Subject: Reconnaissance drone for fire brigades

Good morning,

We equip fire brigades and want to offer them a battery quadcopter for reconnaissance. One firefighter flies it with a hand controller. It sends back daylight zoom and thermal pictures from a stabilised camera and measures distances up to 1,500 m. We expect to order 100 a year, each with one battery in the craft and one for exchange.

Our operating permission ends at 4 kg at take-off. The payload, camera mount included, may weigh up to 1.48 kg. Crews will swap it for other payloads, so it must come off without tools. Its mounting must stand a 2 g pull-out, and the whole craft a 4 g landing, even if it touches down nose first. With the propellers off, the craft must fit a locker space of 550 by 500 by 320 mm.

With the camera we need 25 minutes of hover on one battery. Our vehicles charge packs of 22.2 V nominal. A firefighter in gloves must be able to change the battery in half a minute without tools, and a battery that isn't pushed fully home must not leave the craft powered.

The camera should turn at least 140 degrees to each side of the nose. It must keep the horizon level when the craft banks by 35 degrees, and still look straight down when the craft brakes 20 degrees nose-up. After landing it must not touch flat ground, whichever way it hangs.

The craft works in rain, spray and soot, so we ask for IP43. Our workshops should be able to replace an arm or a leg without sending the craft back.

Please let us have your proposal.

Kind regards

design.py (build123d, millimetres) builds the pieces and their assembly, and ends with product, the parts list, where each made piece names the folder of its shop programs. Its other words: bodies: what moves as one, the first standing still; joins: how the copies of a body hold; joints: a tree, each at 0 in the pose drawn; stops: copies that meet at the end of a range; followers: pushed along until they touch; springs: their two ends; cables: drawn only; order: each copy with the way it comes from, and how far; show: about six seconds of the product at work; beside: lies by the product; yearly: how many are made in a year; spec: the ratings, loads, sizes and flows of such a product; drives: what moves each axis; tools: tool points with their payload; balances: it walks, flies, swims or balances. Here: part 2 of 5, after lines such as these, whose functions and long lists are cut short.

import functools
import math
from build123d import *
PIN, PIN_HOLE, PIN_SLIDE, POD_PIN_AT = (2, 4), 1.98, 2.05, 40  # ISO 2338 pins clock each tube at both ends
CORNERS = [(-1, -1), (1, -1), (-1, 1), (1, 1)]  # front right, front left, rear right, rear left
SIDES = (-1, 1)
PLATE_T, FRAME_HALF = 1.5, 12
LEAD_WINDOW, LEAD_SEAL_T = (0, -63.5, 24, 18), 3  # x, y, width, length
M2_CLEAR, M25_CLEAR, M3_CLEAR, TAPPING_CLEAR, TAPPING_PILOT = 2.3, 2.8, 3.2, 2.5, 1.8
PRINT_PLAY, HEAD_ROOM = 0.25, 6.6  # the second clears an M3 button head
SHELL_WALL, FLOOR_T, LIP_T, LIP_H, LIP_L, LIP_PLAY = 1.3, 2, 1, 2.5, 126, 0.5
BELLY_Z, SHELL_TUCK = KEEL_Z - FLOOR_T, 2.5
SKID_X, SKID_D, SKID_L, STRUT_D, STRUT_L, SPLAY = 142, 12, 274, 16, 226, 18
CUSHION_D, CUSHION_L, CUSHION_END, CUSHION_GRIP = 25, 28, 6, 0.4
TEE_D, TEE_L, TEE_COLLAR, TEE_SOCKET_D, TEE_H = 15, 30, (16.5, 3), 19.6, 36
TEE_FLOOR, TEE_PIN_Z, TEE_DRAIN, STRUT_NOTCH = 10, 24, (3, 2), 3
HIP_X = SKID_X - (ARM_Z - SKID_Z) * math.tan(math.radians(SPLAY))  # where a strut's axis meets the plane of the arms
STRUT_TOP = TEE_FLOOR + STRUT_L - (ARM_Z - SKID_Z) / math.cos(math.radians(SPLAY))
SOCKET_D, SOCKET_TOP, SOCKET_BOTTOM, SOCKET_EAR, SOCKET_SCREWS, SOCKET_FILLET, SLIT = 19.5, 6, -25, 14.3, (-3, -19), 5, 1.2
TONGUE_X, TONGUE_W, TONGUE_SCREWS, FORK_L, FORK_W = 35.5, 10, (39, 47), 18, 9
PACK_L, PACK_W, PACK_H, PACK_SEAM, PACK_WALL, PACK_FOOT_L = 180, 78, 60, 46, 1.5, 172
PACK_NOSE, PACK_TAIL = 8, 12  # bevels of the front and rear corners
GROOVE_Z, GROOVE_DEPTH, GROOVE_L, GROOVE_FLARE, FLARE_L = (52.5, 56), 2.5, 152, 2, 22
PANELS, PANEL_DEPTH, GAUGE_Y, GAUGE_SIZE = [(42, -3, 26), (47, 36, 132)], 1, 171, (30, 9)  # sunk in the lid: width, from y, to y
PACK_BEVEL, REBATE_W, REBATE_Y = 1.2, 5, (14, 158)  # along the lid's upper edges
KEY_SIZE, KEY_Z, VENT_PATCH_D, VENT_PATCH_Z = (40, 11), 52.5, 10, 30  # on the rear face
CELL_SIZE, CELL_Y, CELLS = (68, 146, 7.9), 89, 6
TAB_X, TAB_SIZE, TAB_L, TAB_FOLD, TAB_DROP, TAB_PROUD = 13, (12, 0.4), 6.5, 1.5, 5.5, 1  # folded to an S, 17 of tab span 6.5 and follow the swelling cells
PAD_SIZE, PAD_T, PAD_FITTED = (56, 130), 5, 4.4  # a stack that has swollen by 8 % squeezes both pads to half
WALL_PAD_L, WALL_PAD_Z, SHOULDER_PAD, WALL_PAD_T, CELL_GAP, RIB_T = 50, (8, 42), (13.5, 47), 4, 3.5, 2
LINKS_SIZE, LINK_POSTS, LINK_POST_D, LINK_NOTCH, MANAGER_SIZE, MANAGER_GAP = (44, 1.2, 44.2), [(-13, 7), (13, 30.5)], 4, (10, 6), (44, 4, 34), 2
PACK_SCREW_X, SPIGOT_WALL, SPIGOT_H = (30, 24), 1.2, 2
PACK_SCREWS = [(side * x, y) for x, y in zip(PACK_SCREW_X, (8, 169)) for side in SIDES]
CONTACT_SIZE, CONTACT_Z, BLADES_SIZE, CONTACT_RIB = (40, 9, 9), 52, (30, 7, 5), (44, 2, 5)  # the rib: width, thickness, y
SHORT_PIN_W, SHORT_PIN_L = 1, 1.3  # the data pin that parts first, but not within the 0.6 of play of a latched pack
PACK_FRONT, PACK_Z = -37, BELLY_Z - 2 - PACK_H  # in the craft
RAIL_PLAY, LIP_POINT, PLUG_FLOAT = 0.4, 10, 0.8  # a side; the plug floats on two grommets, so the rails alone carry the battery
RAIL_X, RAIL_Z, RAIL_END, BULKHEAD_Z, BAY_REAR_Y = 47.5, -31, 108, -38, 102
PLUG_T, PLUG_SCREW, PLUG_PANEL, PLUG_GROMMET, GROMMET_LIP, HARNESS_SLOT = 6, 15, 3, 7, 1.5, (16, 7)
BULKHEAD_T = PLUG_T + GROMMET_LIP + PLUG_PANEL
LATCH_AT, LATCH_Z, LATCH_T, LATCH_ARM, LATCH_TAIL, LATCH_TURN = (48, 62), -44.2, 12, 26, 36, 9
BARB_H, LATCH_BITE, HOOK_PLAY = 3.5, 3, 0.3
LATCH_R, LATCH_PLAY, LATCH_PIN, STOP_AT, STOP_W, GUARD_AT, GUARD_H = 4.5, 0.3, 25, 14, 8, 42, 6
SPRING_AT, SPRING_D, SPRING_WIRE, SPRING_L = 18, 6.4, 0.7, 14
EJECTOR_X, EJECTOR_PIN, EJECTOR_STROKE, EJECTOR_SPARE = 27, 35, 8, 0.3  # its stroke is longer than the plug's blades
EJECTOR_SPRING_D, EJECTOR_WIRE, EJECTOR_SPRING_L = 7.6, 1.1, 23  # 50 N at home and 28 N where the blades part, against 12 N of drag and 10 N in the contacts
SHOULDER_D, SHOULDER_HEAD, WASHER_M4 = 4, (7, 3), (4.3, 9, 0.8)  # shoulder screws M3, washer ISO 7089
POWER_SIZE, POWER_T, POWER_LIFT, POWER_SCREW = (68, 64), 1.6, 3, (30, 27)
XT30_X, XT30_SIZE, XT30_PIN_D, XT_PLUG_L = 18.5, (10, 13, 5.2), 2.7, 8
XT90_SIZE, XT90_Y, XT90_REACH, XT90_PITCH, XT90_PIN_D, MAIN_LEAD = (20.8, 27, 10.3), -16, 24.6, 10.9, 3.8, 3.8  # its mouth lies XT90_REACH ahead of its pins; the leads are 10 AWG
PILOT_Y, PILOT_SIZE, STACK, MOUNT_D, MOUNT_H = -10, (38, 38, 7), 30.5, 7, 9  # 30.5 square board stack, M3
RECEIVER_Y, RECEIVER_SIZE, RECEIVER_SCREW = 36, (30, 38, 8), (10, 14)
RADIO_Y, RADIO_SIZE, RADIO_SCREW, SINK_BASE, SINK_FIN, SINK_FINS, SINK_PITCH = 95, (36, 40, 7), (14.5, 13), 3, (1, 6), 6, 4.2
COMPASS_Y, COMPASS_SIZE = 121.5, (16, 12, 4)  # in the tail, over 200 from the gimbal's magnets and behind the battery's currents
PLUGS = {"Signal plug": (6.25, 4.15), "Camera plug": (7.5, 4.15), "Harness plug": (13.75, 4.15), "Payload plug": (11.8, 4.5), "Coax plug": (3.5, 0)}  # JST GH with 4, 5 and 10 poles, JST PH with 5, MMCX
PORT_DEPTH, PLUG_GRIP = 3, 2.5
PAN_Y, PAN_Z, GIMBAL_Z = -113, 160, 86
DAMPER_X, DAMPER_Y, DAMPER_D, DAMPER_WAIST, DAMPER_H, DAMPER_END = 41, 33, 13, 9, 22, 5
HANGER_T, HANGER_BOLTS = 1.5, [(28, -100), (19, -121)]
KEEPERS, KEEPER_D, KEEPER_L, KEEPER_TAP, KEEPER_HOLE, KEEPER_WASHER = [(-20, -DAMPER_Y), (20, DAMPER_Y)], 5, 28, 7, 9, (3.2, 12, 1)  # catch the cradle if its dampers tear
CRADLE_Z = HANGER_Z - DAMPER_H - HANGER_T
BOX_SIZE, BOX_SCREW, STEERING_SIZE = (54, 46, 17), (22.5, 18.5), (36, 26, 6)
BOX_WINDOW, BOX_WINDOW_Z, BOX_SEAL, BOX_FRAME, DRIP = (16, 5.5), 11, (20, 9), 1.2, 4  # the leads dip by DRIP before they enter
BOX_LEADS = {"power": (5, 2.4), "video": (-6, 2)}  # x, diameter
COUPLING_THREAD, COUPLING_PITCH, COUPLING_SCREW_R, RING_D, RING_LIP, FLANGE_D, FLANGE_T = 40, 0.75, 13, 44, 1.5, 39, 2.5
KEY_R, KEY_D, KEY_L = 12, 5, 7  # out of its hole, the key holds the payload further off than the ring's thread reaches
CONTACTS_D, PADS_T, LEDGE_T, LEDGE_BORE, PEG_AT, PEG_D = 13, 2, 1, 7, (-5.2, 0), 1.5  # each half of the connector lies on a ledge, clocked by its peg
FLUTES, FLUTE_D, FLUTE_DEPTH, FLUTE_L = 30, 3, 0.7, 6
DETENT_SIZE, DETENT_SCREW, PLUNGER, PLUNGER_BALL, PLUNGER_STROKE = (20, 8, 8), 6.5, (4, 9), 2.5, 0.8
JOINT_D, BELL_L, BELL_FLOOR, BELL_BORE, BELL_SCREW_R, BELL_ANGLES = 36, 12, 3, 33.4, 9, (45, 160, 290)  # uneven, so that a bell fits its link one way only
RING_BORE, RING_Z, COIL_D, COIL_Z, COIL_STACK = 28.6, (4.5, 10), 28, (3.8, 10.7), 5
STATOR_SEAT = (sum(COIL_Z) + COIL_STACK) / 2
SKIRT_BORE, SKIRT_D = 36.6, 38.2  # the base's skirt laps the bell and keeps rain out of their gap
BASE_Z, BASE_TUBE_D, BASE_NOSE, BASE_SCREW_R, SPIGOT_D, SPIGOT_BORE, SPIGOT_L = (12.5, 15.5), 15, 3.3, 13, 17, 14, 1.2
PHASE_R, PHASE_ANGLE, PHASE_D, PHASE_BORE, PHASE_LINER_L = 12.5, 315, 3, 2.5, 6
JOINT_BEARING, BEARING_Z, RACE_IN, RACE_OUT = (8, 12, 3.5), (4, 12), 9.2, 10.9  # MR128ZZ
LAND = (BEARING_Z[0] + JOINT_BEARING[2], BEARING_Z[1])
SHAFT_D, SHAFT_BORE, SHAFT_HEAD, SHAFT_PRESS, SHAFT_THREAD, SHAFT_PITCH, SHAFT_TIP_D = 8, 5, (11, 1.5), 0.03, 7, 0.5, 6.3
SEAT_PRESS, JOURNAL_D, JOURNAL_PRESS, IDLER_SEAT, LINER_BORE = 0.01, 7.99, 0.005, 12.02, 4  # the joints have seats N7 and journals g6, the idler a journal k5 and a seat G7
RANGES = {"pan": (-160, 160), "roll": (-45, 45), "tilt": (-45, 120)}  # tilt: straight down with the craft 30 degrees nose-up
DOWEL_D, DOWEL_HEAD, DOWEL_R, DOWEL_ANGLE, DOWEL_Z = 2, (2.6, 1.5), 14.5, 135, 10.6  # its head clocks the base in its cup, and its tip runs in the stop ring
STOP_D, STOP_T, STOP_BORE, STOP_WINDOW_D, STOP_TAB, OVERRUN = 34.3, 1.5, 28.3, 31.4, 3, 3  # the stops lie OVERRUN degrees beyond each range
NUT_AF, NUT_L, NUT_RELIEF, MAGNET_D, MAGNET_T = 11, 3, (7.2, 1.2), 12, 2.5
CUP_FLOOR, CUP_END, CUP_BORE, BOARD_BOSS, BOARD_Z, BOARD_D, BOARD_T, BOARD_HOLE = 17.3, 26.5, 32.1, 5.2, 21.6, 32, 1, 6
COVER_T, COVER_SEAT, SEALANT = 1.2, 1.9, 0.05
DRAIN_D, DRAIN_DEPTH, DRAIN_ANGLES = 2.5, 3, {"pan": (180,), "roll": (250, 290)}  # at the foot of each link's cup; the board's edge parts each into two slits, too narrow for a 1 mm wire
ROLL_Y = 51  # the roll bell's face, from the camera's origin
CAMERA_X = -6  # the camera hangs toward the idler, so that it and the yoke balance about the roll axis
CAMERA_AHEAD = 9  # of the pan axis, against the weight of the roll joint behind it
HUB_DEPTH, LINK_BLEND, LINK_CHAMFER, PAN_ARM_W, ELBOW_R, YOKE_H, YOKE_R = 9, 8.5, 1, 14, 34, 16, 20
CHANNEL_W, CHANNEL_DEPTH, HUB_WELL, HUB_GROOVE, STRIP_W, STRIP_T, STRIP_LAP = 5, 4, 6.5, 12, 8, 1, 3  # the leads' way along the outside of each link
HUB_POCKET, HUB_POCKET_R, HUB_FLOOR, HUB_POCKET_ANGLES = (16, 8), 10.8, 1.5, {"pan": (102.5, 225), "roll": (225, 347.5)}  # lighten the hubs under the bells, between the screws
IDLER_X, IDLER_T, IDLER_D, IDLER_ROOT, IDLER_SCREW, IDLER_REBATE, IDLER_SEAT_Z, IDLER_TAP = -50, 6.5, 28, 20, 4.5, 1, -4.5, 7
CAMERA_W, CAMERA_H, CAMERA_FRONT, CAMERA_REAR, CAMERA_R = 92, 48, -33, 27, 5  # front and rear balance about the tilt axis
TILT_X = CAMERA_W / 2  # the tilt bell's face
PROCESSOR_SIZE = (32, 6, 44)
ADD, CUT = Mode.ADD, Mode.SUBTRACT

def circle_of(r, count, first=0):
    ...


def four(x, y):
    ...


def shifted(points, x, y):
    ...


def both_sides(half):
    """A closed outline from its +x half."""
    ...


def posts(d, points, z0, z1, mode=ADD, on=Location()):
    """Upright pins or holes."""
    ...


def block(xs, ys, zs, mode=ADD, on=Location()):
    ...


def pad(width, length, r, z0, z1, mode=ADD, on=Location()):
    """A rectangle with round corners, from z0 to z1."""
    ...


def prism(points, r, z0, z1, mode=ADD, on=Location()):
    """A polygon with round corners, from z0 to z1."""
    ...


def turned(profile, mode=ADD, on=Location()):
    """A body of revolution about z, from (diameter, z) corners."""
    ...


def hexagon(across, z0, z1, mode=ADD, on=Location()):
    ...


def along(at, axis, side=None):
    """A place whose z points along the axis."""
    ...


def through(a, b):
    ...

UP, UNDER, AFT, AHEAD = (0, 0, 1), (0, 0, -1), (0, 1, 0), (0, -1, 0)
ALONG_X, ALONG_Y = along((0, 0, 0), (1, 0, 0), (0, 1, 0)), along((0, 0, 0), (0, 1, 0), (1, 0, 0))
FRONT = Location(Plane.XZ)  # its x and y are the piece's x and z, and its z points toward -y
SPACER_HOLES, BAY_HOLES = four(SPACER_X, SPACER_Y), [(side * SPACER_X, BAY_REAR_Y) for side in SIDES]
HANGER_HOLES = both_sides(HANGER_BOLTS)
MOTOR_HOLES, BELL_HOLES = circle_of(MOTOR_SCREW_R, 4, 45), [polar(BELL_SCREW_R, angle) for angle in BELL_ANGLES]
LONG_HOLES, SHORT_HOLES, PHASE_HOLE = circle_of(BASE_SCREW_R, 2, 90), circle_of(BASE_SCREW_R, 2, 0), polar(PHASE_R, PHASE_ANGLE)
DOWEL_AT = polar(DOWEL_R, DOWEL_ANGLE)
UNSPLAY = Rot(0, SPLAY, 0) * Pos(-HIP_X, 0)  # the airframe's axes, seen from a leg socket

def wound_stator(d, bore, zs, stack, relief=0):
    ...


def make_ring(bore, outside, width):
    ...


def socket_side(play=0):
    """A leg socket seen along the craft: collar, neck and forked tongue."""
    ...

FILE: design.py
@functools.cache
def make_leg_socket():
    """Its z is the strut's axis; the tongue stands between the two plates."""
    with BuildPart() as socket:
        with BuildSketch(Plane.XY.offset(-2 * SOCKET_D)) as plan:
            Circle(SOCKET_D / 2)
            with Locations((SOCKET_EAR + 3.5, 0)):
                Rectangle(HIP_X, TONGUE_W, align=(Align.MAX, Align.CENTER))
            fillet([v for v in plan.vertices() if abs(v.X) < SOCKET_D / 2 - 0.5], SOCKET_FILLET)
        extrude(amount=4 * SOCKET_D)
        extrude(socket_side(), SOCKET_D, both=True, mode=Mode.INTERSECT)
        turned([(0, SOCKET_BOTTOM), (STRUT_D + 1, SOCKET_BOTTOM), (STRUT_D, SOCKET_BOTTOM + 0.5), (STRUT_D, STRUT_TOP), (STRUT_D - 3, STRUT_TOP), (STRUT_D - 3, SOCKET_D), (0, SOCKET_D)], CUT)
        block((0, SOCKET_D), through(SLIT, 0), (SOCKET_BOTTOM, SOCKET_D), CUT)
        posts(3, [(SOCKET_EAR, z) for z in SOCKET_SCREWS], -SOCKET_D, 0, CUT, FRONT)
        posts(M3_CLEAR, [(SOCKET_EAR, z) for z in SOCKET_SCREWS], 0, SOCKET_D, CUT, FRONT)
        posts(3, [(x, 0) for x in TONGUE_SCREWS], -FRAME_HALF, FRAME_HALF, CUT, UNSPLAY)
        posts(PIN_HOLE, [(0, STRUT_TOP - STRUT_NOTCH)], 0, SOCKET_D, CUT, FRONT)
    return socket.part


@functools.cache
def make_skid_tee():
    collar, length = TEE_COLLAR
    end = [(TEE_D, TEE_L / 2 - length - 0.7), (collar, TEE_L / 2 - length), (collar, TEE_L / 2 - 0.7), (TEE_D, TEE_L / 2), (0, TEE_L / 2)]
    with BuildPart() as tee:
        turned([(d, -z) for d, z in reversed(end)] + end, on=ALONG_Y)
        turned([(0, 0), (TEE_D - 1, 0), (TEE_SOCKET_D, TEE_FLOOR - 3), (TEE_SOCKET_D, TEE_H - 0.5), (TEE_SOCKET_D - 1, TEE_H), (0, TEE_H)])
        posts(SKID_D + PRINT_PLAY, [(0, 0)], -TEE_L, TEE_L, CUT, ALONG_Y)
        turned([(0, TEE_FLOOR), (STRUT_D + PRINT_PLAY, TEE_FLOOR), (STRUT_D + PRINT_PLAY, TEE_H - 0.5), (STRUT_D + 1, TEE_H), (0, TEE_H)], CUT)
        block(through(2 * TEE_SOCKET_D, 0), through(TEE_DRAIN[0], 0), (TEE_FLOOR - TEE_DRAIN[1], TEE_FLOOR), CUT)  # drains the strut, under its foot
        posts(PIN_SLIDE, [(0, TEE_PIN_Z)], 0, TEE_SOCKET_D, CUT, FRONT)
    return tee.part


@functools.cache
def make_skid_cushion():
    with BuildPart() as cushion:
        turned([(0, 0), (CUSHION_D - 0.6, 0), (CUSHION_D, CUSHION_L / 2), (CUSHION_D - 0.6, CUSHION_L), (0, CUSHION_L)])
        fillet(cushion.edges().group_by(Axis.Z)[-1], 8)
        fillet(cushion.edges().group_by(Axis.Z)[0], 4.5)
        turned([(0, 0), (SKID_D, 0), (SKID_D - 2 * CUSHION_GRIP, CUSHION_L - CUSHION_END), (0, CUSHION_L - CUSHION_END)], CUT)
    return cushion.part


# Battery and bay

def pack_plan(inset, length, z):
    w, front, rear = PACK_W / 2 - inset, inset, length - inset
    half = [(w - PACK_NOSE + inset / 2, front), (w, PACK_NOSE + inset / 2), (w, rear - PACK_TAIL + inset / 2), (w - PACK_TAIL + inset / 2, rear)]
    with BuildSketch(Plane.XY.offset(z)) as plan:
        Polygon(*both_sides(half), align=None)
        fillet(plan.vertices(), 4 - inset)
    return plan.sketch


def pack_body(inset, z0, z1):
    return Solid.make_loft([pack_plan(inset, PACK_FOOT_L + (PACK_L - PACK_FOOT_L) * min(z / PACK_SEAM, 1), z).wire() for z in (z0, z1)], ruled=True)


CELLS_Z, CELL_ENDS = PACK_WALL + PAD_FITTED, through(CELL_SIZE[1], CELL_Y)
STACK_Z, STOP_FACES = CELLS_Z + CELLS * CELL_SIZE[2] / 2, (CELL_ENDS[0] - CELL_GAP, CELL_ENDS[1] + CELL_GAP)
SHOULDER_X = ((CELL_SIZE[0] - SHOULDER_PAD[0]) / 2, PACK_SCREW_X[1])  # the pads' middles, front and rear
LINKS_Y, LINKS_Z = CELL_ENDS[0] - TAB_L - LINKS_SIZE[1] / 2, PACK_WALL
MANAGER_Y = LINKS_Y - LINKS_SIZE[1] / 2 - MANAGER_GAP - MANAGER_SIZE[1] / 2
HOOK_X, HOOK_Y = PACK_W / 2 + BARB_H - LATCH_BITE, LATCH_AT[1] - LATCH_ARM - PACK_FRONT  # the tip of the latch's hook, on the battery
HOOK_SLOPE = (LATCH_AT[0] - HOOK_X - LATCH_BITE / 2) / LATCH_ARM
VENT_PATCH = along((0, PACK_FOOT_L + (PACK_L - PACK_FOOT_L) * VENT_PATCH_Z / PACK_SEAM - PACK_WALL, VENT_PATCH_Z), (0, -PACK_SEAM, PACK_L - PACK_FOOT_L))
POWER_KEY = Pos(0, PACK_L - 1.2, KEY_Z) * ALONG_Y


def cell_stops(z0, z1):
    """The cells bear by their shoulders on four corner stops, which run from floor to roof: solid at the front, boxed at the rear."""
    w, (front, rear), (first, second) = PACK_W / 2, STOP_FACES, (x - SHOULDER_PAD[0] / 2 for x in SHOULDER_X)
    for side in SIDES:
        block((side * first, side * w), (0, front), (z0, z1))
        block((side * second, side * w), (rear, rear + RIB_T), (z0, z1))
        block((side * second, side * (second + RIB_T)), (rear, PACK_L), (z0, z1))


def spigot(grow):
    """The rim of the lid that enters the case."""
    with BuildSketch(Plane.XY.offset(PACK_SEAM)) as rim:
        for inset, mode in ((-grow, ADD), (SPIGOT_WALL + grow, CUT)):
            add(pack_plan(PACK_WALL + PRINT_PLAY + inset, PACK_L - 1, 0), mode=mode)
    return extrude(rim.sketch, SPIGOT_H + grow, dir=UNDER, mode=Mode.PRIVATE)


@functools.cache
def make_battery_case():
    w, catch, barb = PACK_W / 2, HOOK_Y - HOOK_PLAY, LATCH_Z - PACK_Z
    with BuildPart() as stops:
        cell_stops(PACK_WALL, PACK_SEAM)
        add(pack_body(PACK_WALL / 2, PACK_WALL, PACK_SEAM), mode=Mode.INTERSECT)
        add(spigot(PRINT_PLAY), mode=CUT)
        for (width, t, height), y in ((LINKS_SIZE, LINKS_Y), (MANAGER_SIZE, MANAGER_Y)):  # both boards slide down these grooves and stand on the floor
            block(through(width + 2 * PRINT_PLAY, 0), through(t + 2 * PRINT_PLAY, y), (PACK_WALL, PACK_SEAM), CUT)
    with BuildPart() as case:
        add(pack_body(0, 0, PACK_SEAM))
        chamfer(case.edges().group_by(Axis.Z)[0], 1)
        add(pack_body(PACK_WALL, PACK_WALL, PACK_SEAM), mode=CUT)
        posts(6, PACK_SCREWS, 1, PACK_SEAM)
        add(stops.part)
        add(pack_body(0, 0, PACK_SEAM), mode=Mode.INTERSECT)
        block(through(CONTACT_SIZE[0], 0), (0, PACK_WALL), (PACK_SEAM, CONTACT_Z - CONTACT_SIZE[2] / 2))  # the socket stands on this tongue
        prism([(w - 1, catch + HOOK_SLOPE * (HOOK_X - w + 1)), (w - 1, catch - 16), (w + BARB_H, catch - 4), (w + BARB_H, catch - HOOK_SLOPE * LATCH_BITE)], 0, barb, barb + LATCH_T)  # for the latch
        posts(VENT_PATCH_D / 2, [(0, 0)], -2 * PACK_WALL, 1, CUT, VENT_PATCH)
        posts(TAPPING_PILOT, PACK_SCREWS, PACK_SEAM - 9, PACK_SEAM, CUT)
    return case.part


@functools.cache
def make_battery_lid():
    roof, w, (low, high) = CELLS_Z + CELLS * CELL_SIZE[2] + PAD_FITTED, PACK_W / 2, GROOVE_Z
    groove = [(0, low - GROOVE_FLARE), (PACK_NOSE, low - GROOVE_FLARE), (FLARE_L, low), (GROOVE_L, low), (GROOVE_L, high), (FLARE_L, high), (PACK_NOSE, high + GROOVE_FLARE), (0, high + GROOVE_FLARE)]
    pocket = (PACK_SEAM - SPIGOT_H, CONTACT_Z + CONTACT_SIZE[2] / 2 + 0.1)
    with BuildPart() as stops:  # the front two also shut the link board's grooves
        cell_stops(PACK_SEAM, roof)
        extrude(pack_plan(PACK_WALL, PACK_L, PACK_SEAM), PACK_H, dir=UP, mode=Mode.INTERSECT)
        chamfer([edge for edge in stops.edges().filter_by(Axis.X).group_by(Axis.Z)[0] if round(edge.center().Y, 2) in STOP_FACES], 0.8)  # eases them over the foam
    with BuildPart() as lid:
        extrude(pack_plan(0, PACK_L, PACK_SEAM), PACK_H - PACK_SEAM, dir=UP)
        chamfer(lid.edges().group_by(Axis.Z)[-1], PACK_BEVEL)
        extrude(pack_plan(PACK_WALL + PRINT_PLAY + SPIGOT_WALL, PACK_L - 1, PACK_SEAM), low - GROOVE_FLARE - PACK_SEAM - 1.5, dir=UP, mode=CUT)
        add(spigot(0))
        prism(both_sides([(w - 9, 2), (w - 4, 7), (w - 4, PACK_L - 15), (w - 15, PACK_L - 3)]), 1, PACK_SEAM, roof, CUT)
        add(stops.part)
        posts(6.5, PACK_SCREWS, PACK_SEAM, roof)
        posts(TAPPING_CLEAR, PACK_SCREWS, PACK_SEAM, PACK_H, CUT)
        posts(4.6, PACK_SCREWS, PACK_SEAM + 3, PACK_H, CUT)
        for side in SIDES:  # grooves for the rails, with flared mouths, and a finger grip under each
            prism(groove, 0, side * (w - GROOVE_DEPTH), side * w, CUT, ALONG_X)
            block((side * (w - REBATE_W), side * w), REBATE_Y, (PACK_H - PACK_BEVEL, PACK_H), CUT)
            block((side * (w - 0.8), side * w), (FLARE_L, GROOVE_L), (PACK_SEAM + 1, PACK_SEAM + 3), CUT)
        for width, start, end in PANELS:
            pad(width, end - start, 3, PACK_H - PANEL_DEPTH, PACK_H, CUT, Pos(0, (start + end) / 2))
        for (width, length), on in ((GAUGE_SIZE, Pos(0, GAUGE_Y, PACK_H - 1.2)), (KEY_SIZE, POWER_KEY)):
            pad(width + 0.4, length + 0.4, 4, 0, 1.2, CUT, on)
            posts(4, [(0, 0)], -3, 0, CUT, on)
        block(through(CONTACT_RIB[0] + 4, 0), (1, CONTACT_SIZE[1] - 1), (PACK_SEAM, roof))  # drops over the wired socket, and holds it by its rib
        block(through(CONTACT_SIZE[0] + 0.2, 0), (0, CONTACT_SIZE[1]), pocket, CUT)
        block(through(CONTACT_RIB[0] + 0.4, 0), through(CONTACT_RIB[1] + 0.2, CONTACT_RIB[2]), pocket, CUT)
    return lid.part


@functools.cache
def make_cell_pad():
    with BuildPart() as foam:
        pad(*PAD_SIZE, 4, 0, PAD_T)
    return foam.part


def wall_pad(length, height):
    with BuildPart() as foam:
        pad(length, height, 2, 0, WALL_PAD_T)
    return foam.part


@functools.cache
def make_wall_pad():
    return wall_pad(WALL_PAD_L, WALL_PAD_Z[1] - WALL_PAD_Z[0])


@functools.cache
def make_shoulder_pad():
    return wall_pad(*SHOULDER_PAD)


@functools.cache
def make_cell():
    end, z, r = -CELL_SIZE[1] / 2, CELL_SIZE[2] / 2, TAB_DROP / 4
    first, second = end - TAB_L + TAB_FOLD + r, end - TAB_FOLD - r
    with BuildPart() as cell:
        block(through(CELL_SIZE[0], 0), through(CELL_SIZE[1], 0), (0, CELL_SIZE[2]))
        chamfer(cell.edges().filter_by(Axis.Y), 1)
        with BuildSketch(Plane.YZ) as tab:
            with BuildLine():
                Line((end, z), (first, z))
                ThreePointArc((first, z), (first - r, z - r), (first, z - 2 * r))
                Line((first, z - 2 * r), (second, z - 2 * r))
                ThreePointArc((second, z - 2 * r), (second + r, z - 3 * r), (second, z - TAB_DROP))
                Line((second, z - TAB_DROP), (end - TAB_L - LINKS_SIZE[1] - TAB_PROUD, z - TAB_DROP))
            trace(line_width=TAB_SIZE[1])
        for side in SIDES:
            extrude(Pos(side * TAB_X, 0) * tab.sketch, TAB_SIZE[0] / 2, both=True)
    return cell.part


@functools.cache
def make_cell_links():
    """The tabs come through its slots and are soldered on its open front. Then its two posts pass through the manager, and are soldered on that board's front, while its balance header meets that board's back."""
    (width, t, height), face = LINKS_SIZE, LINKS_SIZE[1] / 2
    with BuildPart() as links:
        block(through(width, 0), (-face, face), (0, height))
        with Locations((0, 0, STACK_Z - TAB_DROP - LINKS_Z)), Locations(FRONT), GridLocations(2 * TAB_X, CELL_SIZE[2], 2, CELLS):
            Box(TAB_SIZE[0] + 0.1, TAB_SIZE[1] + 0.1, t, mode=CUT)
        block(through(LINK_NOTCH[0], 0), (-face, face), (height - LINK_NOTCH[1], height), CUT)  # for the leads of gauge and key
        block((-1.25, 1.25), (-face - MANAGER_GAP, -face), through(18, MANAGER_SIZE[2] / 2))
        posts(LINK_POST_D, LINK_POSTS, face, face + MANAGER_GAP + MANAGER_SIZE[1], on=FRONT)
    return links.part


@functools.cache
def make_battery_manager():
    with BuildPart() as manager:
        block(through(MANAGER_SIZE[0], 0), through(MANAGER_SIZE[1], 0), (0, MANAGER_SIZE[2]))
        posts(LINK_POST_D + 0.05, LINK_POSTS, *through(MANAGER_SIZE[1], 0), CUT, FRONT)
    return manager.part


@functools.cache
def make_membrane(size):
    """A key and four charge lamps."""
    width, length = size
    with BuildPart() as membrane:
        pad(width, length, 3.8, 0, 1)
        posts(length - 2, [(-0.3 * width, 0)], 1, 1.2)
        posts(2, [(width * k / 8, 0) for k in range(4)], 0.7, 1, CUT)
    return membrane.part


@functools.cache
def make_battery_socket():
    with BuildPart() as socket:
        block(through(CONTACT_SIZE[0], 0), (0, CONTACT_SIZE[1]), through(CONTACT_SIZE[2], 0))
        block(through(CONTACT_RIB[0], 0), through(*CONTACT_RIB[1:]), through(CONTACT_SIZE[2], 0))
        block(through(BLADES_SIZE[0] + 0.2, 0), (0, BLADES_SIZE[1]), through(BLADES_SIZE[2] + 0.2, 0), CUT)
    return socket.part


@functools.cache
def make_battery_plug():
    with BuildPart() as plug:
        block(through(BLADES_SIZE[0], 0), (0, BLADES_SIZE[1]), through(BLADES_SIZE[2], 0))
        chamfer(plug.edges().group_by(Axis.Y)[-1], 1.2)
        block(through(SHORT_PIN_W, 0), (SHORT_PIN_L, BLADES_SIZE[1]), through(BLADES_SIZE[2], 0), CUT)  # ahead of the short pin
        block(through(CONTACT_SIZE[0], 0), (-PLUG_T, 0), through(CONTACT_SIZE[2], 0))
        posts(3, [(-PLUG_SCREW, 0), (PLUG_SCREW, 0)], 1, PLUG_T, CUT, FRONT)
    return plug.part


LATCH = Pos(*LATCH_AT, LATCH_Z)
SPRING_SEAT = LATCH * Pos(-2, -SPRING_AT, LATCH_T / 2) * ALONG_X
PLUG_Z = PACK_Z + CONTACT_Z
EJECTOR = Pos(EJECTOR_X, PACK_FRONT - SHOULDER_HEAD[1], PLUG_Z) * ALONG_Y  # under its head, with the battery home
EJECTOR_SEAT = EJECTOR * Pos(0, 0, -WASHER_M4[2] - EJECTOR_SPRING_L)


@functools.cache
def make_battery_bay():
    inside, front, tip = PACK_W / 2 + RAIL_PLAY, PACK_FRONT - BULKHEAD_T, RAIL_END - 1
    low, high = PACK_Z + GROOVE_Z[0] + 2 * PRINT_PLAY, PACK_Z + GROOVE_Z[1]  # the battery hangs on the lips' upper faces
    lip = [(PACK_FRONT, low), (tip - LIP_POINT, low), (tip, low + 1), (tip, high - 1), (tip - LIP_POINT, high), (PACK_FRONT, high)]
    with BuildPart() as bay:
        prism(both_sides([(RAIL_X - 8, front), (RAIL_X, front + 8), (RAIL_X, RAIL_END)]), 2, BULKHEAD_Z, BELLY_Z)
        block(through(2 * inside, 0), (PACK_FRONT, RAIL_END), (BULKHEAD_Z, BELLY_Z), CUT)
        prism([(PACK_FRONT + 16, BULKHEAD_Z), (PACK_FRONT + 30, RAIL_Z), (RAIL_END, RAIL_Z), (RAIL_END, BULKHEAD_Z)], 0, -RAIL_X, RAIL_X, CUT, ALONG_X)
        for side in SIDES:
            prism(lip, 0, side * (inside - GROOVE_DEPTH), side * inside, on=ALONG_X)
        for side, y, length in ((-1, 0, 36), (1, 0, 36), (-1, 63, 64), (1, 90, 14)):  # lightening pockets
            pad(length, 9, 3, side * (inside + 2), side * (RAIL_X + 1), CUT, Pos(0, y, (BELLY_Z + RAIL_Z) / 2) * ALONG_X)
        pad(13, 15, 3, 2 - PACK_FRONT, -front, CUT, Pos(-EJECTOR_X - 4, 0, (BELLY_Z + BULKHEAD_Z) / 2) * FRONT)
        block(through(CONTACT_SIZE[0] + 2 * PLUG_FLOAT, 0), (front + PLUG_PANEL, PACK_FRONT), through(CONTACT_SIZE[2] + 2 * PLUG_FLOAT, PLUG_Z), CUT)
        width, height = HARNESS_SLOT  # open to the lower edge, so that the harness goes in and comes out with both its plugs on
        pad(width, 2 * (PLUG_Z - BULKHEAD_Z) + height, 2, -PACK_FRONT, -front, CUT, Pos(0, 0, BULKHEAD_Z) * FRONT)
        posts(PLUG_GROMMET, [(-PLUG_SCREW, PLUG_Z), (PLUG_SCREW, PLUG_Z)], -PACK_FRONT, -front, CUT, FRONT)
        posts(EJECTOR_SPRING_D + 4, [(0, 0)], EJECTOR_STROKE - EJECTOR_PIN, -WASHER_M4[2], on=EJECTOR)
        posts(WASHER_M4[1] + 0.6, [(0, 0)], -WASHER_M4[2] - EJECTOR_SPARE, SHOULDER_HEAD[1], CUT, EJECTOR)
        posts(EJECTOR_SPRING_D + 2 * PRINT_PLAY, [(0, 0)], 0, EJECTOR_SPRING_L, CUT, EJECTOR_SEAT)
        posts(SHOULDER_D + LATCH_PLAY, [(0, 0)], -EJECTOR_PIN, 0, CUT, EJECTOR)
        posts(2 * LATCH_R, [(0, 0)], LATCH_T + LATCH_PLAY, BELLY_Z - LATCH_Z, on=LATCH)
        posts(4, SPACER_HOLES + BAY_HOLES + [LATCH_AT], BELLY_Z - 6.5, BELLY_Z, CUT)  # for M3 heat-set inserts
        posts(SHOULDER_D + LATCH_PLAY, [(0, 0)], LATCH_T, LATCH_PIN - LATCH_PLAY, CUT, LATCH)  # guides the pivot's shoulder
        face = LATCH_AT[0] + LATCH_R
        # The lever rocks between the first two posts, of which the first seats its spring; its tail lies sunk between the second and the third
        for y, width, thick in ((-SPRING_AT, SPRING_D + 4, SPRING_L - LATCH_R), (STOP_AT, STOP_W, GUARD_H), (GUARD_AT, GUARD_H, GUARD_H)):
            prism([(RAIL_X - 1, RAIL_Z), (face, RAIL_Z), (face, LATCH_Z), (face + thick, LATCH_Z), (face + thick, RAIL_Z + 3), (RAIL_X - 1, RAIL_Z + 10)], 0, *through(width, -LATCH_AT[1] - y), on=FRONT)
        posts(SPRING_D + 0.5, [(0, 0)], LATCH_R, SPRING_L, CUT, SPRING_SEAT)
    return bay.part


@functools.cache
def make_battery_latch():
    """The hook's face is square to its arm, so the battery's pull doesn't open it; its back is a ramp."""
    tip, waist = HOOK_X - LATCH_AT[0], STOP_AT + STOP_W / 2
    root = LATCH_ARM + HOOK_SLOPE * (-LATCH_R - tip)
    with BuildPart() as latch:
        prism([(tip, -LATCH_ARM), (-LATCH_R, -root), (LATCH_R - root * math.tan(math.radians(LATCH_TURN)), -root), (LATCH_R, 0), (LATCH_R, waist), (LATCH_R + 1.5, LATCH_TAIL), (2, LATCH_TAIL),
               (-1.5, waist), (-LATCH_R, 0), (-LATCH_R, 11 - LATCH_ARM), (tip, 2 - LATCH_ARM)], 0.4, 0, LATCH_T)
        posts(SHOULDER_D + LATCH_PLAY, [(0, 0)], 0, LATCH_T, CUT)
        pad(SPRING_D + 0.5, SPRING_D + 0.5 + LATCH_T, SPRING_D / 2, 0, SPRING_L, CUT, LATCH.inverse() * SPRING_SEAT * Pos(0, LATCH_T / 2))  # the spring's seat, which the rail shuts above
    return latch.part


# Electronics

XT30_PINS = [(i * XT30_X + side * 2.5, j * (POWER_SIZE[1] / 2 - XT30_SIZE[1])) for i, j in CORNERS for side in SIDES]  # AMASS XT30PW
XT90_PINS = [(side * XT90_PITCH / 2, XT90_Y) for side in SIDES]  # AMASS XT90PW

# The bought units' sockets: the plug, the middle of its mouth, and the way that it faces
PORTS = {
    "Flight controller": {lead: (plug, (x, way[1] * PILOT_SIZE[1] / 2, PILOT_SIZE[2] / 2), way) for lead, plug, x, way in (
        ("power", "Harness plug", -4, AHEAD), ("battery", "Signal plug", 8.5, AHEAD), ("compass", "Signal plug", -8, AFT), ("radio", "Signal plug", 0, AFT), ("receiver", "Signal plug", 8, AFT))},
    "Positioning receiver": {lead: (plug, (x, y, RECEIVER_SIZE[2] / 2), way) for lead, plug, x, y, way in (
        ("front", "Coax plug", -10, -RECEIVER_SIZE[1] / 2, AHEAD), ("rear", "Coax plug", 0, RECEIVER_SIZE[1] / 2, AFT), ("data", "Signal plug", RECEIVER_SIZE[0] / 2, -3, (1, 0, 0)))},
    "Radio": {lead: (plug, (x, -RADIO_SIZE[1] / 2, RADIO_SIZE[2] / 2), AHEAD) for lead, plug, x in (
        ("right", "Coax plug", -14), ("video", "Signal plug", -7.5), ("power", "Signal plug", 0), ("data", "Signal plug", 7.5), ("left", "Coax plug", 14))},
    "Compass": {"data": ("Signal plug", (-3, 0, COMPASS_SIZE[2]), UP)},
    "Gimbal controller": {**{lead: (plug, (BOX_LEADS[lead][0], STEERING_SIZE[1] / 2, STEERING_SIZE[2] / 2), AFT) for lead, plug in (("power", "Payload plug"), ("video", "Signal plug"))},
                          "payload power": ("Payload plug", (0, -3, 0), UNDER), "payload video": ("Signal plug", (0, 3, 0), UNDER)},
    "Video processor": {"power": ("Camera plug", (PROCESSOR_SIZE[0] / 2, 0, CAMERA_REAR), (1, 0, 0)), "video": ("Signal plug", (PROCESSOR_SIZE[0] / 2, 0, CAMERA_REAR - 10), (1, 0, 0))},
}


def port(name, lead):
    """A socket's place on its unit, with its z pointing out."""
    _, at, way = PORTS[name][lead]
    return along(at, way, UP if name == "Video processor" else AFT if way[0] else (1, 0, 0))


def plug_section(plug, grow, z0, z1, mode=ADD, on=Location()):
    """Round for coax; else keyed by two cut corners."""
    width, height = PLUGS[plug]
    if height:
        prism(both_sides([((width + grow) / 2, -(height + grow) / 2), ((width + grow) / 2, (height + grow) / 2 - 1), ((width + grow) / 2 - 1, (height + grow) / 2)]), 0, z0, z1, mode, on)
    else:
        posts(width + grow, [(0, 0)], z0, z1, mode, on)


def sockets(name):
    for lead, (plug, *_) in PORTS.get(name, {}).items():
        plug_section(plug, 0, -PORT_DEPTH, 0, CUT, port(name, lead))


@functools.cache
def make_plug(name):
    with BuildPart() as plug:
        plug_section(name, 0.04, 0.3 - PORT_DEPTH, 0)
        plug_section(name, 0.6, 0, PLUG_GRIP)
    return plug.part


@functools.cache
def make_power_board():
    with BuildPart() as board:
        pad(*POWER_SIZE, 3, 0, POWER_T)
        posts(M3_CLEAR, four(*POWER_SCREW), 0, POWER_T, CUT)
        posts(XT30_PIN_D, XT30_PINS, 0, POWER_T, CUT)
        posts(XT90_PIN_D, XT90_PINS, 0, POWER_T, CUT)
    return board.part


def keyed(width, height, z0, z1, mode=ADD):
    """The section of an XT plug, with two corners cut off, along -y."""
    w, h = width / 2, height / 2
    prism([(-w, -h), (w - h / 2, -h), (w, -h / 2), (w, h / 2), (w - h / 2, h), (-w, h)], 0, z0, z1, mode, FRONT)

@functools.cache
def make_xt_socket(size):
    """Its mouth lies at y = 0 and faces -y."""
    with BuildPart() as socket:
        block(through(size[0], 0), (0, size[1]), through(size[2], 0))
        keyed(size[0] - 1.6, size[2] - 1.6, -size[1] / 2, 0, CUT)
    return socket.part


@functools.cache
def make_xt_plug(size):
    with BuildPart() as plug:
        keyed(size[0], size[2], 0, XT_PLUG_L)
        keyed(size[0] - 1.56, size[2] - 1.56, -size[1] / 2 + 0.5, 0)
    return plug.part


@functools.cache
def make_heat_sink():
    with BuildPart() as sink:
        block(through(RADIO_SIZE[0], 0), through(RADIO_SIZE[1], 0), (0, SINK_BASE))
        with Locations((0, 0, SINK_BASE + SINK_FIN[1] / 2)), GridLocations(SINK_PITCH, 0, SINK_FINS, 1):
            Box(SINK_FIN[0], RADIO_SIZE[1], SINK_FIN[1])
        posts(2.5, four(*RADIO_SCREW), 0, SINK_BASE, CUT)
    return sink.part


@functools.cache
def make_soft_mount():
    with BuildPart() as mount:
        posts(MOUNT_D, [(0, 0)], 0, MOUNT_H)
        posts(3, [(0, 0)], 0, MOUNT_H / 2 - 0.3, CUT)
        posts(3, [(0, 0)], MOUNT_H / 2 + 0.3, MOUNT_H, CUT)
    return mount.part


@functools.cache
def make_latch_spring():
    return make_ring(SPRING_D - 2 * SPRING_WIRE, SPRING_D, SPRING_L)


@functools.cache
def make_ejector_spring():
    return make_ring(EJECTOR_SPRING_D - 2 * EJECTOR_WIRE, EJECTOR_SPRING_D, EJECTOR_SPRING_L)


# Gimbal mount; the origin of both plates is on the pan axis

DAMPER_HOLES = four(DAMPER_X, DAMPER_Y)
PLUNGER_Y = RING_D / 2 - FLUTE_DEPTH + PLUNGER_STROKE
DETENT_Y, DETENT_HOLES = PLUNGER_Y + PLUNGER[1] / 2, [(side * DETENT_SCREW, 0) for side in SIDES]


def damper_plate():
    with BuildSketch() as outline:
        RectangleRounded(2 * DAMPER_X + 15, 2 * DAMPER_Y + 15, 7)
        with Locations(*[(side * (DAMPER_X + 8), 0) for side in SIDES]):
            RectangleRounded(30, 2 * DAMPER_Y - 22, 10, mode=CUT)
        fillet([v for v in outline.vertices() if abs(v.X) > DAMPER_X + 7 and abs(v.Y) < DAMPER_Y - 5], 3)
    extrude(outline.sketch, HANGER_T)
    posts(M3_CLEAR, DAMPER_HOLES, 0, HANGER_T, CUT)


@functools.cache
def make_hanger_plate():
    with BuildPart() as plate:
        damper_plate()
        pad(26, 62, 6, 0, HANGER_T, CUT, Pos(0, 1))
        posts(M3_CLEAR, shifted(HANGER_HOLES, 0, -PAN_Y) + KEEPERS, 0, HANGER_T, CUT)
    return plate.part


@functools.cache
def make_cradle_plate():
    with BuildPart() as plate:
        damper_plate()
        posts(CONTACTS_D + 1, [(0, 0)], 0, HANGER_T, CUT)
        posts(KEY_D + 1, [(0, KEY_R)], 0, HANGER_T, CUT)
        posts(M25_CLEAR, circle_of(COUPLING_SCREW_R, 4, 45) + four(*BOX_SCREW) + shifted(DETENT_HOLES, 0, DETENT_Y), 0, HANGER_T, CUT)
        posts(KEEPER_HOLE, KEEPERS, 0, HANGER_T, CUT)
        pad(36, 8, 3.5, 0, HANGER_T, CUT, Pos(KEEPER_HOLE, 2 - DAMPER_Y))
    return plate.part


@functools.cache
def make_keeper():
    with BuildPart() as keeper:
        posts(KEEPER_D, [(0, 0)], 0, KEEPER_L)
        posts(3, [(0, 0)], 0, KEEPER_TAP, CUT)
        posts(3, [(0, 0)], KEEPER_L - KEEPER_TAP, KEEPER_L, CUT)
    return keeper.part


@functools.cache
def make_damper_end():
    with BuildPart() as end:
        turned([(3, 0), (DAMPER_D, 0), (DAMPER_D, 1), (5.5, 1), (5.5, DAMPER_END), (3, DAMPER_END)])
    return end.part


@functools.cache
def make_damper_rubber():
    with BuildPart() as rubber:
        with BuildSketch(Plane.XZ):
            with BuildLine():
                r, top = DAMPER_D / 2, DAMPER_H - 1
                Polyline((r, top), (2.75, top), (2.75, DAMPER_H - DAMPER_END), (0, DAMPER_H - DAMPER_END), (0, DAMPER_END), (2.75, DAMPER_END), (2.75, 1), (r, 1))
                ThreePointArc((r, 1), (DAMPER_WAIST / 2, DAMPER_H / 2), (r, top))
            make_face()
        revolve(axis=Axis.Z)
    return rubber.part


BOX_MOUTH = Pos(0, BOX_SIZE[1] / 2, BOX_WINDOW_Z) * FRONT  # its z points into the box
BOX_LEAD_Z = BOX_SIZE[2] - 2 - STEERING_SIZE[2] / 2


@functools.cache
def make_gimbal_box():
    width, length, height = BOX_SIZE
    with BuildPart() as box:
        pad(width, length, 6, 0, height)
        fillet(box.edges().group_by(Axis.Z)[-1], 2.5)
        pad(*(size + 2 * BOX_FRAME for size in BOX_SEAL), 1.5 + BOX_FRAME, -LEAD_SEAL_T, 3, on=BOX_MOUTH)  # a frame holds the seal, and its eave sheds the rain
        pad(width - 2 * SHELL_WALL, length - 2 * SHELL_WALL, 5, 0, height - 2, CUT)
        posts(6, four(*BOX_SCREW), 0, height - 2)
        posts(TAPPING_PILOT, four(*BOX_SCREW), 0, 7, CUT)
        pad(*BOX_SEAL, 1.5, -LEAD_SEAL_T, 0, CUT, BOX_MOUTH)
        pad(*BOX_WINDOW, 1.5, 0, 3, CUT, BOX_MOUTH)  # passes the leads' plugs
    return box.part


@functools.cache
def make_box_seal():
    """Shuts the box's window and grips both leads, which are pushed in through slits that point down."""
    z = BOX_LEAD_Z - BOX_WINDOW_Z
    with BuildPart() as seal:
        pad(*BOX_SEAL, 1.5, 0, LEAD_SEAL_T)
        for x, d in BOX_LEADS.values():
            posts(d - 0.2, [(x, z)], 0, LEAD_SEAL_T, CUT)
            block(through(0.3, x), (-BOX_SEAL[1], z), (0, LEAD_SEAL_T), CUT)
    return seal.part


COUPLING_H = CRADLE_Z - PAN_Z - CUP_END
RING_H = RING_LIP + FLANGE_T + COUPLING_H - 0.5
FLUTE_AT = circle_of(RING_D / 2 - FLUTE_DEPTH + FLUTE_D / 2, FLUTES)


@functools.cache
def make_coupling_socket():
    recess, ledge = COVER_T + 0.3, COUPLING_H - LEDGE_T
    with BuildPart() as socket:
        turned([(JOINT_D + 0.8, 0), (COUPLING_THREAD - 1, 0), (COUPLING_THREAD, 0.5), (COUPLING_THREAD, COUPLING_H - 0.5), (COUPLING_THREAD - 1, COUPLING_H), (LEDGE_BORE, COUPLING_H), (LEDGE_BORE, ledge),
                (CONTACTS_D + 0.1, ledge), (CONTACTS_D + 0.1, recess), (JOINT_D + 0.2, recess), (JOINT_D + 0.2, 0.3)])
        posts(2.5, circle_of(COUPLING_SCREW_R, 4, 45), recess, COUPLING_H, CUT)
        posts(KEY_D + 0.2, [(KEY_R, 0)], recess, COUPLING_H, CUT)
        posts(PEG_D + 0.1, [PEG_AT], ledge, COUPLING_H, CUT)
    return socket.part


@functools.cache
def make_coupling_ring():
    """Its flutes give the hand a grip and take the detent's ball."""
    with BuildPart() as ring:
        turned([(JOINT_D + 0.4, 0), (RING_D - 1.6, 0), (RING_D, 0.8), (RING_D, RING_H - 0.5), (RING_D - 1, RING_H), (COUPLING_THREAD, RING_H), (COUPLING_THREAD, RING_LIP + FLANGE_T), (COUPLING_THREAD + 0.4, RING_LIP + FLANGE_T),
                (COUPLING_THREAD + 0.4, RING_LIP), (JOINT_D + 0.4, RING_LIP)])
        posts(FLUTE_D, FLUTE_AT, RING_H - FLUTE_L, RING_H, CUT)
    return ring.part


@functools.cache
def make_detent_block():
    """Hangs under the cradle plate behind the ring; the payload's index mark is set to it."""
    width, length, height = DETENT_SIZE
    with BuildPart() as lug:
        block(through(width, 0), through(length, 0), (-height, 0))
        posts(PLUNGER[0], [(0, -height / 2)], -length, length, CUT, FRONT)
        posts(2.5, DETENT_HOLES, -height, 0, CUT)
    return lug.part


@functools.cache
def make_ball_plunger():
    d, length = PLUNGER
    with BuildPart() as plunger:
        turned([(0, -length), (d - 0.6, -length), (d, 0.3 - length), (d, -0.3), (d - 0.6, 0), (0, 0)])
        with Locations((0, 0, PLUNGER_STROKE - PLUNGER_BALL / 2)):
            Sphere(PLUNGER_BALL / 2)
        block((-d, d), (-0.3, 0.3), (-length, 0.7 - length), CUT)
    return plunger.part


@functools.cache
def make_contacts(t):
    """Its mating face is z = 0."""
    with BuildPart() as contacts:
        posts(CONTACTS_D, [(0, 0)], 0, t)
        posts(PEG_D, [PEG_AT], t, t + LEDGE_T)
    return contacts.part


# Gimbal joint

@functools.cache
def make_joint_bell():
    ledge, seat = BELL_L - STOP_T, STOP_D + 0.1
    with BuildPart() as bell:
        turned([(SHAFT_D, 0), (JOINT_D - 1, 0), (JOINT_D, 0.5), (JOINT_D, BELL_L), (seat, BELL_L), (seat, ledge), (BELL_BORE + 0.4, ledge), (BELL_BORE, ledge - 0.2), (BELL_BORE, RING_Z[0]), (BELL_BORE - 3, RING_Z[0]),
                (BELL_BORE - 3, BELL_FLOOR), (SHAFT_D, BELL_FLOOR)])
        block((BELL_BORE / 2 - 1, JOINT_D), through(STOP_TAB + 0.1, 0), (ledge, BELL_L), CUT)  # clocks the stop ring
        posts(2, BELL_HOLES, 0, BELL_FLOOR, CUT)
    return bell.part


@functools.cache
def make_joint_base():
    """A bearing goes in from each end, against the land between them; the spigot centres it in its cup."""
    seat, (low, top) = JOINT_BEARING[1] - SEAT_PRESS, BASE_Z
    with BuildPart() as base:
        turned([(seat + 0.6, BASE_NOSE), (BASE_TUBE_D - 0.6, BASE_NOSE), (BASE_TUBE_D, BASE_NOSE + 0.3), (BASE_TUBE_D, STATOR_SEAT), (BASE_TUBE_D + 2, STATOR_SEAT), (BASE_TUBE_D + 2, low), (SKIRT_BORE, low),
                (SKIRT_BORE, STATOR_SEAT), (SKIRT_D, STATOR_SEAT), (SKIRT_D, low + 0.5), (JOINT_D, top), (SPIGOT_D, top), (SPIGOT_D, top + SPIGOT_L - 0.3), (SPIGOT_D - 0.6, top + SPIGOT_L), (SPIGOT_BORE, top + SPIGOT_L), (SPIGOT_BORE, top),
                (seat + 0.6, top), (seat, top - 0.3), (seat, LAND[1]), (RACE_OUT, LAND[1]), (RACE_OUT, LAND[0]), (seat, LAND[0]), (seat, BASE_NOSE + 0.3)])
        posts(2, LONG_HOLES + SHORT_HOLES, *BASE_Z, CUT)
        posts(PHASE_D, [PHASE_HOLE], *BASE_Z, CUT)
        posts(PIN_HOLE, [DOWEL_AT], *BASE_Z, CUT)
    return base.part


@functools.cache
def make_joint_shaft():
    """Its nut is tightened against the journal's end, so that the wave spring alone preloads the bearings."""
    head, fit, end = SHAFT_HEAD, SHAFT_D + SHAFT_PRESS, BASE_Z[1] + NUT_L
    with BuildPart() as shaft:
        turned([(SHAFT_BORE + 1, -head[1]), (head[0] - 0.6, -head[1]), (head[0], 0.3 - head[1]), (head[0], 0), (fit, 0), (fit, BELL_FLOOR), (JOURNAL_D, BELL_FLOOR + 0.3), (JOURNAL_D, BASE_Z[1] - 0.3),
                (JOURNAL_D - 0.2, BASE_Z[1]), (SHAFT_THREAD, BASE_Z[1]), (SHAFT_THREAD, end - 0.35), (SHAFT_TIP_D, end), (SHAFT_TIP_D, end + MAGNET_T), (SHAFT_BORE, end + MAGNET_T), (SHAFT_BORE, 0.5 - head[1])])
    return shaft.part


def stop_ring(low, high):
    """Bonded on a ledge in a bell, with its tab in the bell's notch. The base's dowel runs in its window, so that no hand can wring the leads."""
    spare = OVERRUN + math.degrees(math.asin(DOWEL_D / 2 / DOWEL_R))
    start, span = DOWEL_ANGLE - high - spare, high - low + 2 * spare
    with BuildPart() as ring:
        with BuildSketch():
            Circle(STOP_D / 2)
            Rectangle(JOINT_D / 2 - 0.1, STOP_TAB, align=(Align.MIN, Align.CENTER))
            with BuildLine():
                window = CenterArc((0, 0), STOP_WINDOW_D / 2, start, span)
                tooth = CenterArc((0, 0), STOP_BORE / 2, start + span, 360 - span)
                Line(window @ 1, tooth @ 0)
                Line(tooth @ 1, window @ 0)
            make_face(mode=CUT)
        extrude(amount=STOP_T)
    return ring.part


@functools.cache
def make_stop_dowel():
    """Pressed into a base until its head, whose underside is z = 0, seats."""
    (head, high), tip = DOWEL_HEAD, DOWEL_Z - BASE_Z[1]
    with BuildPart() as dowel:
        turned([(0, tip), (DOWEL_D - 0.4, tip), (DOWEL_D, tip + 0.2), (DOWEL_D, 0), (head, 0), (head, high), (0, high)])
    return dowel.part


@functools.cache
def make_pan_stop():
    return stop_ring(*RANGES["pan"])


@functools.cache
def make_roll_stop():
    return stop_ring(*RANGES["roll"])


@functools.cache
def make_tilt_stop():
    return stop_ring(*RANGES["tilt"])


@functools.cache
def make_shaft_nut():
    with BuildPart() as nut:
        hexagon(NUT_AF, 0.5, NUT_L)
        posts(RACE_IN + 0.6, [(0, 0)], 0, 0.5)
        posts(SHAFT_THREAD, [(0, 0)], 0, NUT_L, CUT)
        posts(NUT_RELIEF[0], [(0, 0)], 0, NUT_RELIEF[1], CUT)  # clears the thread's run-out
    return nut.part


@functools.cache
def make_joint_stator():
    return wound_stator(COIL_D, BASE_TUBE_D + 0.05, COIL_Z, COIL_STACK, BASE_TUBE_D + 3)


@functools.cache
def make_joint_board():
    with BuildPart() as board:
        posts(BOARD_D, [(0, 0)], 0, BOARD_T)
        posts(BOARD_HOLE, [(0, 0)], 0, BOARD_T, CUT)
        posts(2.2, LONG_HOLES, 0, BOARD_T, CUT)
        with BuildSketch(), Locations(Rot(0, 0, -PHASE_ANGLE) * Pos(BOARD_D / 2, 0)):  # the stator's lead passes this notch
            SlotCenterToCenter(BOARD_D - 2 * PHASE_R, PHASE_D)
        extrude(amount=BOARD_T, mode=CUT)
    return board.part


def cover():
    """The lid of a joint's cup, whose two posts hold the board down; its inner face is z = 0."""
    reach = BOARD_Z + BOARD_T - CUP_END
    posts(6.4, LONG_HOLES, reach, 0)
    turned([(CUP_BORE - 0.3, reach), (JOINT_D, reach), (JOINT_D, 0), (CUP_BORE - 0.3, 0)], CUT)
    posts(M2_CLEAR, LONG_HOLES, reach, COVER_T, CUT)
    posts(4.2, LONG_HOLES, -COVER_SEAT, COVER_T, CUT)


@functools.cache
def make_joint_cover():
    rim = JOINT_D - 2 * LINK_CHAMFER
    with BuildPart() as lid:
        turned([(0, 0), (rim, 0), (rim, COVER_T - 0.4), (rim - 0.8, COVER_T), (0, COVER_T)])
        cover()
    return lid.part


@functools.cache
def make_pan_cover():
    seat, tip = COVER_T - PADS_T, COVER_T + KEY_L
    with BuildPart() as lid:
        posts(JOINT_D, [(0, 0)], 0, COVER_T)
        posts(CONTACTS_D + 3, [(0, 0)], seat - LEDGE_T, 0)
        posts(CONTACTS_D + PRINT_PLAY, [(0, 0)], seat, COVER_T, CUT)
        posts(LEDGE_BORE, [(0, 0)], seat - LEDGE_T, seat, CUT)
        with BuildSketch(Plane.XY.offset(seat)) as notch:  # the pocket centres the pads, and this radial slot only clocks their peg
            SlotCenterPoint((PEG_AT[0] / 2, 0), (PEG_AT[0] - PRINT_PLAY, 0), PEG_D + PRINT_PLAY)
        extrude(notch.sketch, LEDGE_T, dir=UNDER, mode=CUT)
        turned([(0, 0), (KEY_D, 0), (KEY_D, tip - 0.7), (KEY_D - 1.4, tip), (0, tip)], on=Pos(KEY_R, 0))  # clocks the payload in its socket
        cover()
    return lid.part


def cup_inside(on):
    """The bore that centres a joint's board, two bosses that carry it, and the holes for the joint's base."""
    posts(CUP_BORE, [(0, 0)], BOARD_Z, CUP_END, CUT, on)
    with BuildSketch(Plane(on * Pos(0, 0, CUP_FLOOR))) as room:
        Circle(BOARD_D / 2 - 0.1)
        with Locations(*[(0, side * JOINT_D / 2) for side in SIDES]):
            SlotCenterToCenter(JOINT_D - 2 * BASE_SCREW_R, BOARD_BOSS, rotation=90, mode=CUT)
        fillet([v for v in room.vertices() if abs(v.Y) > BASE_SCREW_R + 1], 1.6)
    extrude(room.sketch, BOARD_Z - CUP_FLOOR, mode=CUT)
    for d, points in ((SPIGOT_D + 0.05, [(0, 0)]), (M2_CLEAR, LONG_HOLES + SHORT_HOLES), (PHASE_D, [PHASE_HOLE]), (DOWEL_HEAD[0] + 0.1, [DOWEL_AT])):
        posts(d, points, BASE_Z[1], CUP_END, CUT, on)


def bell_seat(on, well, depth):
    """Pilot and screw holes for a joint's bell."""
    posts(SHAFT_HEAD[0] + 0.1, [(0, 0)], -well, 0, CUT, on)
    posts(M2_CLEAR, BELL_HOLES, -depth, 0, CUT, on)


INDEX_MARK = along((JOINT_D / 2, 0, BOARD_Z - 2), (-1, 0, 0))  # in line with the key


@functools.cache
def make_pan_cup():
    with BuildPart() as cup:
        turned([(0, BASE_Z[1]), (JOINT_D - 0.8, BASE_Z[1]), (JOINT_D, BASE_Z[1] + 0.4), (JOINT_D, CUP_END - FLANGE_T), (FLANGE_D, CUP_END - FLANGE_T), (FLANGE_D, CUP_END), (0, CUP_END)])
        cup_inside(Location())
        turned([(0, -1), (2, -1), (2, 0.2), (0, 0.8)], CUT, INDEX_MARK)
    return cup.part


# Gimbal links; their origin is where the roll and tilt axes cross

JOINTS = [along((0, CAMERA_AHEAD, PAN_Z - GIMBAL_Z), (0, 0, 1), (0, 1, 0)), along((0, ROLL_Y, 0), (0, 1, 0), (0, 0, 1)), along((CAMERA_X + TILT_X, 0, 0), (1, 0, 0), (0, 1, 0))]  # pan, roll, tilt
YOKE_END = CAMERA_X + IDLER_X - IDLER_REBATE
# Each link is a bent bar from a hub, which a bell is screwed to, to the cup of the next joint.
# Seen from its side: that view's place, the outer corner, the bend's outer radius, where the bar begins, its width, and the two joints
LINKS = {"pan": (Pos(0, CAMERA_AHEAD) * ALONG_X, (ROLL_Y + CUP_END - CAMERA_AHEAD, PAN_Z - GIMBAL_Z), ELBOW_R, 0, PAN_ARM_W, *JOINTS[:2]),
         "roll": (Location(), (CAMERA_X + TILT_X + CUP_END, ROLL_Y), YOKE_R, YOKE_END, YOKE_H, *JOINTS[1:])}
LINK_T = CUP_END - BASE_Z[1]
IDLER_HOLES = [(ROLL_Y - HUB_DEPTH / 2, side * IDLER_SCREW) for side in SIDES]


def bent_bar(name, ends, outside, depths, width, mode=ADD):
    """A bar that follows a link's outer face, so far outside it, with a depth for each leg."""
    side, corner, radius, *_ = LINKS[name]
    (x, y), (start, end), (first, second) = (v + outside for v in corner), ends, depths
    with BuildSketch(Plane(side)) as bar:
        Polygon((start, y), (start, y - first), (x - second, y - first), (x - second, end), (x, end), (x, y), align=None)
        fillet(bar.vertices().sort_by_distance((x, y, 0))[0], radius + outside)
        fillet(bar.vertices().sort_by_distance((x - second, y - first, 0))[0], radius + outside - second)
    extrude(bar.sketch, width / 2, both=True, mode=mode)


def boss_outline(width, reach):
    """A hub or cup, blended into the bar that runs along x."""
    with BuildSketch() as outline:
        Circle(JOINT_D / 2)
        with Locations((sum(reach) / 2, 0)):
            Rectangle(reach[1] - reach[0], width)
        fillet([v for v in outline.vertices() if 1 < abs(v.X) < JOINT_D / 2 and abs(v.Y) > 1], LINK_BLEND)
    return outline.sketch


def hub_place(name):
    """A link's hub: the bell's face, with x along the bar."""
    side, corner, *_ = LINKS[name]
    return side * Pos(0, corner[1]) * ALONG_Y


def link(name):
    *_, start, width, _, cup = LINKS[name]
    hub, reach = hub_place(name), JOINT_D / 2 + LINK_BLEND
    bent_bar(name, (start, 0), 0, (HUB_DEPTH, LINK_T), width)
    extrude(hub * boss_outline(width, (-reach if start else 0, reach)), -HUB_DEPTH)
    extrude(cup * Pos(0, 0, CUP_END) * boss_outline(width, (0, reach)), -LINK_T)


def hub_pockets(name):
    with BuildSketch(Plane(LINKS[name][-2])) as pockets, Locations(*[Rot(0, 0, angle) * Pos(HUB_POCKET_R, 0) for angle in HUB_POCKET_ANGLES[name]]):
        SlotOverall(*HUB_POCKET, rotation=90)
    return pockets.sketch


def drains(name):
    """Their mouths, with z pointing into the cup."""
    return [LINKS[name][-1] * Rot(0, 0, angle) * along((JOINT_D / 2, 0, BOARD_Z + BOARD_T / 2), (-1, 0, 0)) for angle in DRAIN_ANGLES[name]]


def link_inside(name):
    *_, bell, cup = LINKS[name]
    bent_bar(name, (0, 0), 0, (CHANNEL_DEPTH, CHANNEL_DEPTH), CHANNEL_W, CUT)
    with BuildSketch(Plane(hub_place(name))) as groove:  # where the leads turn out of the shaft
        SlotCenterToCenter(2 * HUB_GROOVE, CHANNEL_W)
        split(bisect_by=Plane.YZ)
    extrude(groove.sketch, -HUB_WELL, mode=CUT)
    bell_seat(bell, HUB_WELL, HUB_DEPTH)
    extrude(hub_pockets(name), HUB_FLOOR - HUB_DEPTH, mode=CUT)
    cup_inside(cup)
    for drain in drains(name):
        posts(DRAIN_D, [(0, 0)], -1, DRAIN_DEPTH, CUT, drain)


def outer_edges(part, name):
    """All round a link's outer face, except across the bar's free end."""
    side, (x, y), radius, *_ = LINKS[name]
    outside = lambda p: abs(math.hypot(max(p.X - x + radius, 0), max(p.Y - y + radius, 0)) - radius) < 0.01
    seen = {edge: [(side.inverse() * Pos(edge @ u)).position for u in (0, 0.5, 1)] for edge in part.edges()}
    return [edge for edge, (a, middle, b) in seen.items() if all(map(outside, (a, middle, b))) and math.hypot(a.X - b.X, a.Y - b.Y) + abs(middle.Z) + (middle - (a + b) / 2).length > 0.01]


@functools.cache
def make_pan_arm():
    with BuildPart() as arm:
        link("pan")
        chamfer(outer_edges(arm, "pan"), LINK_CHAMFER)
        link_inside("pan")
    return arm.part
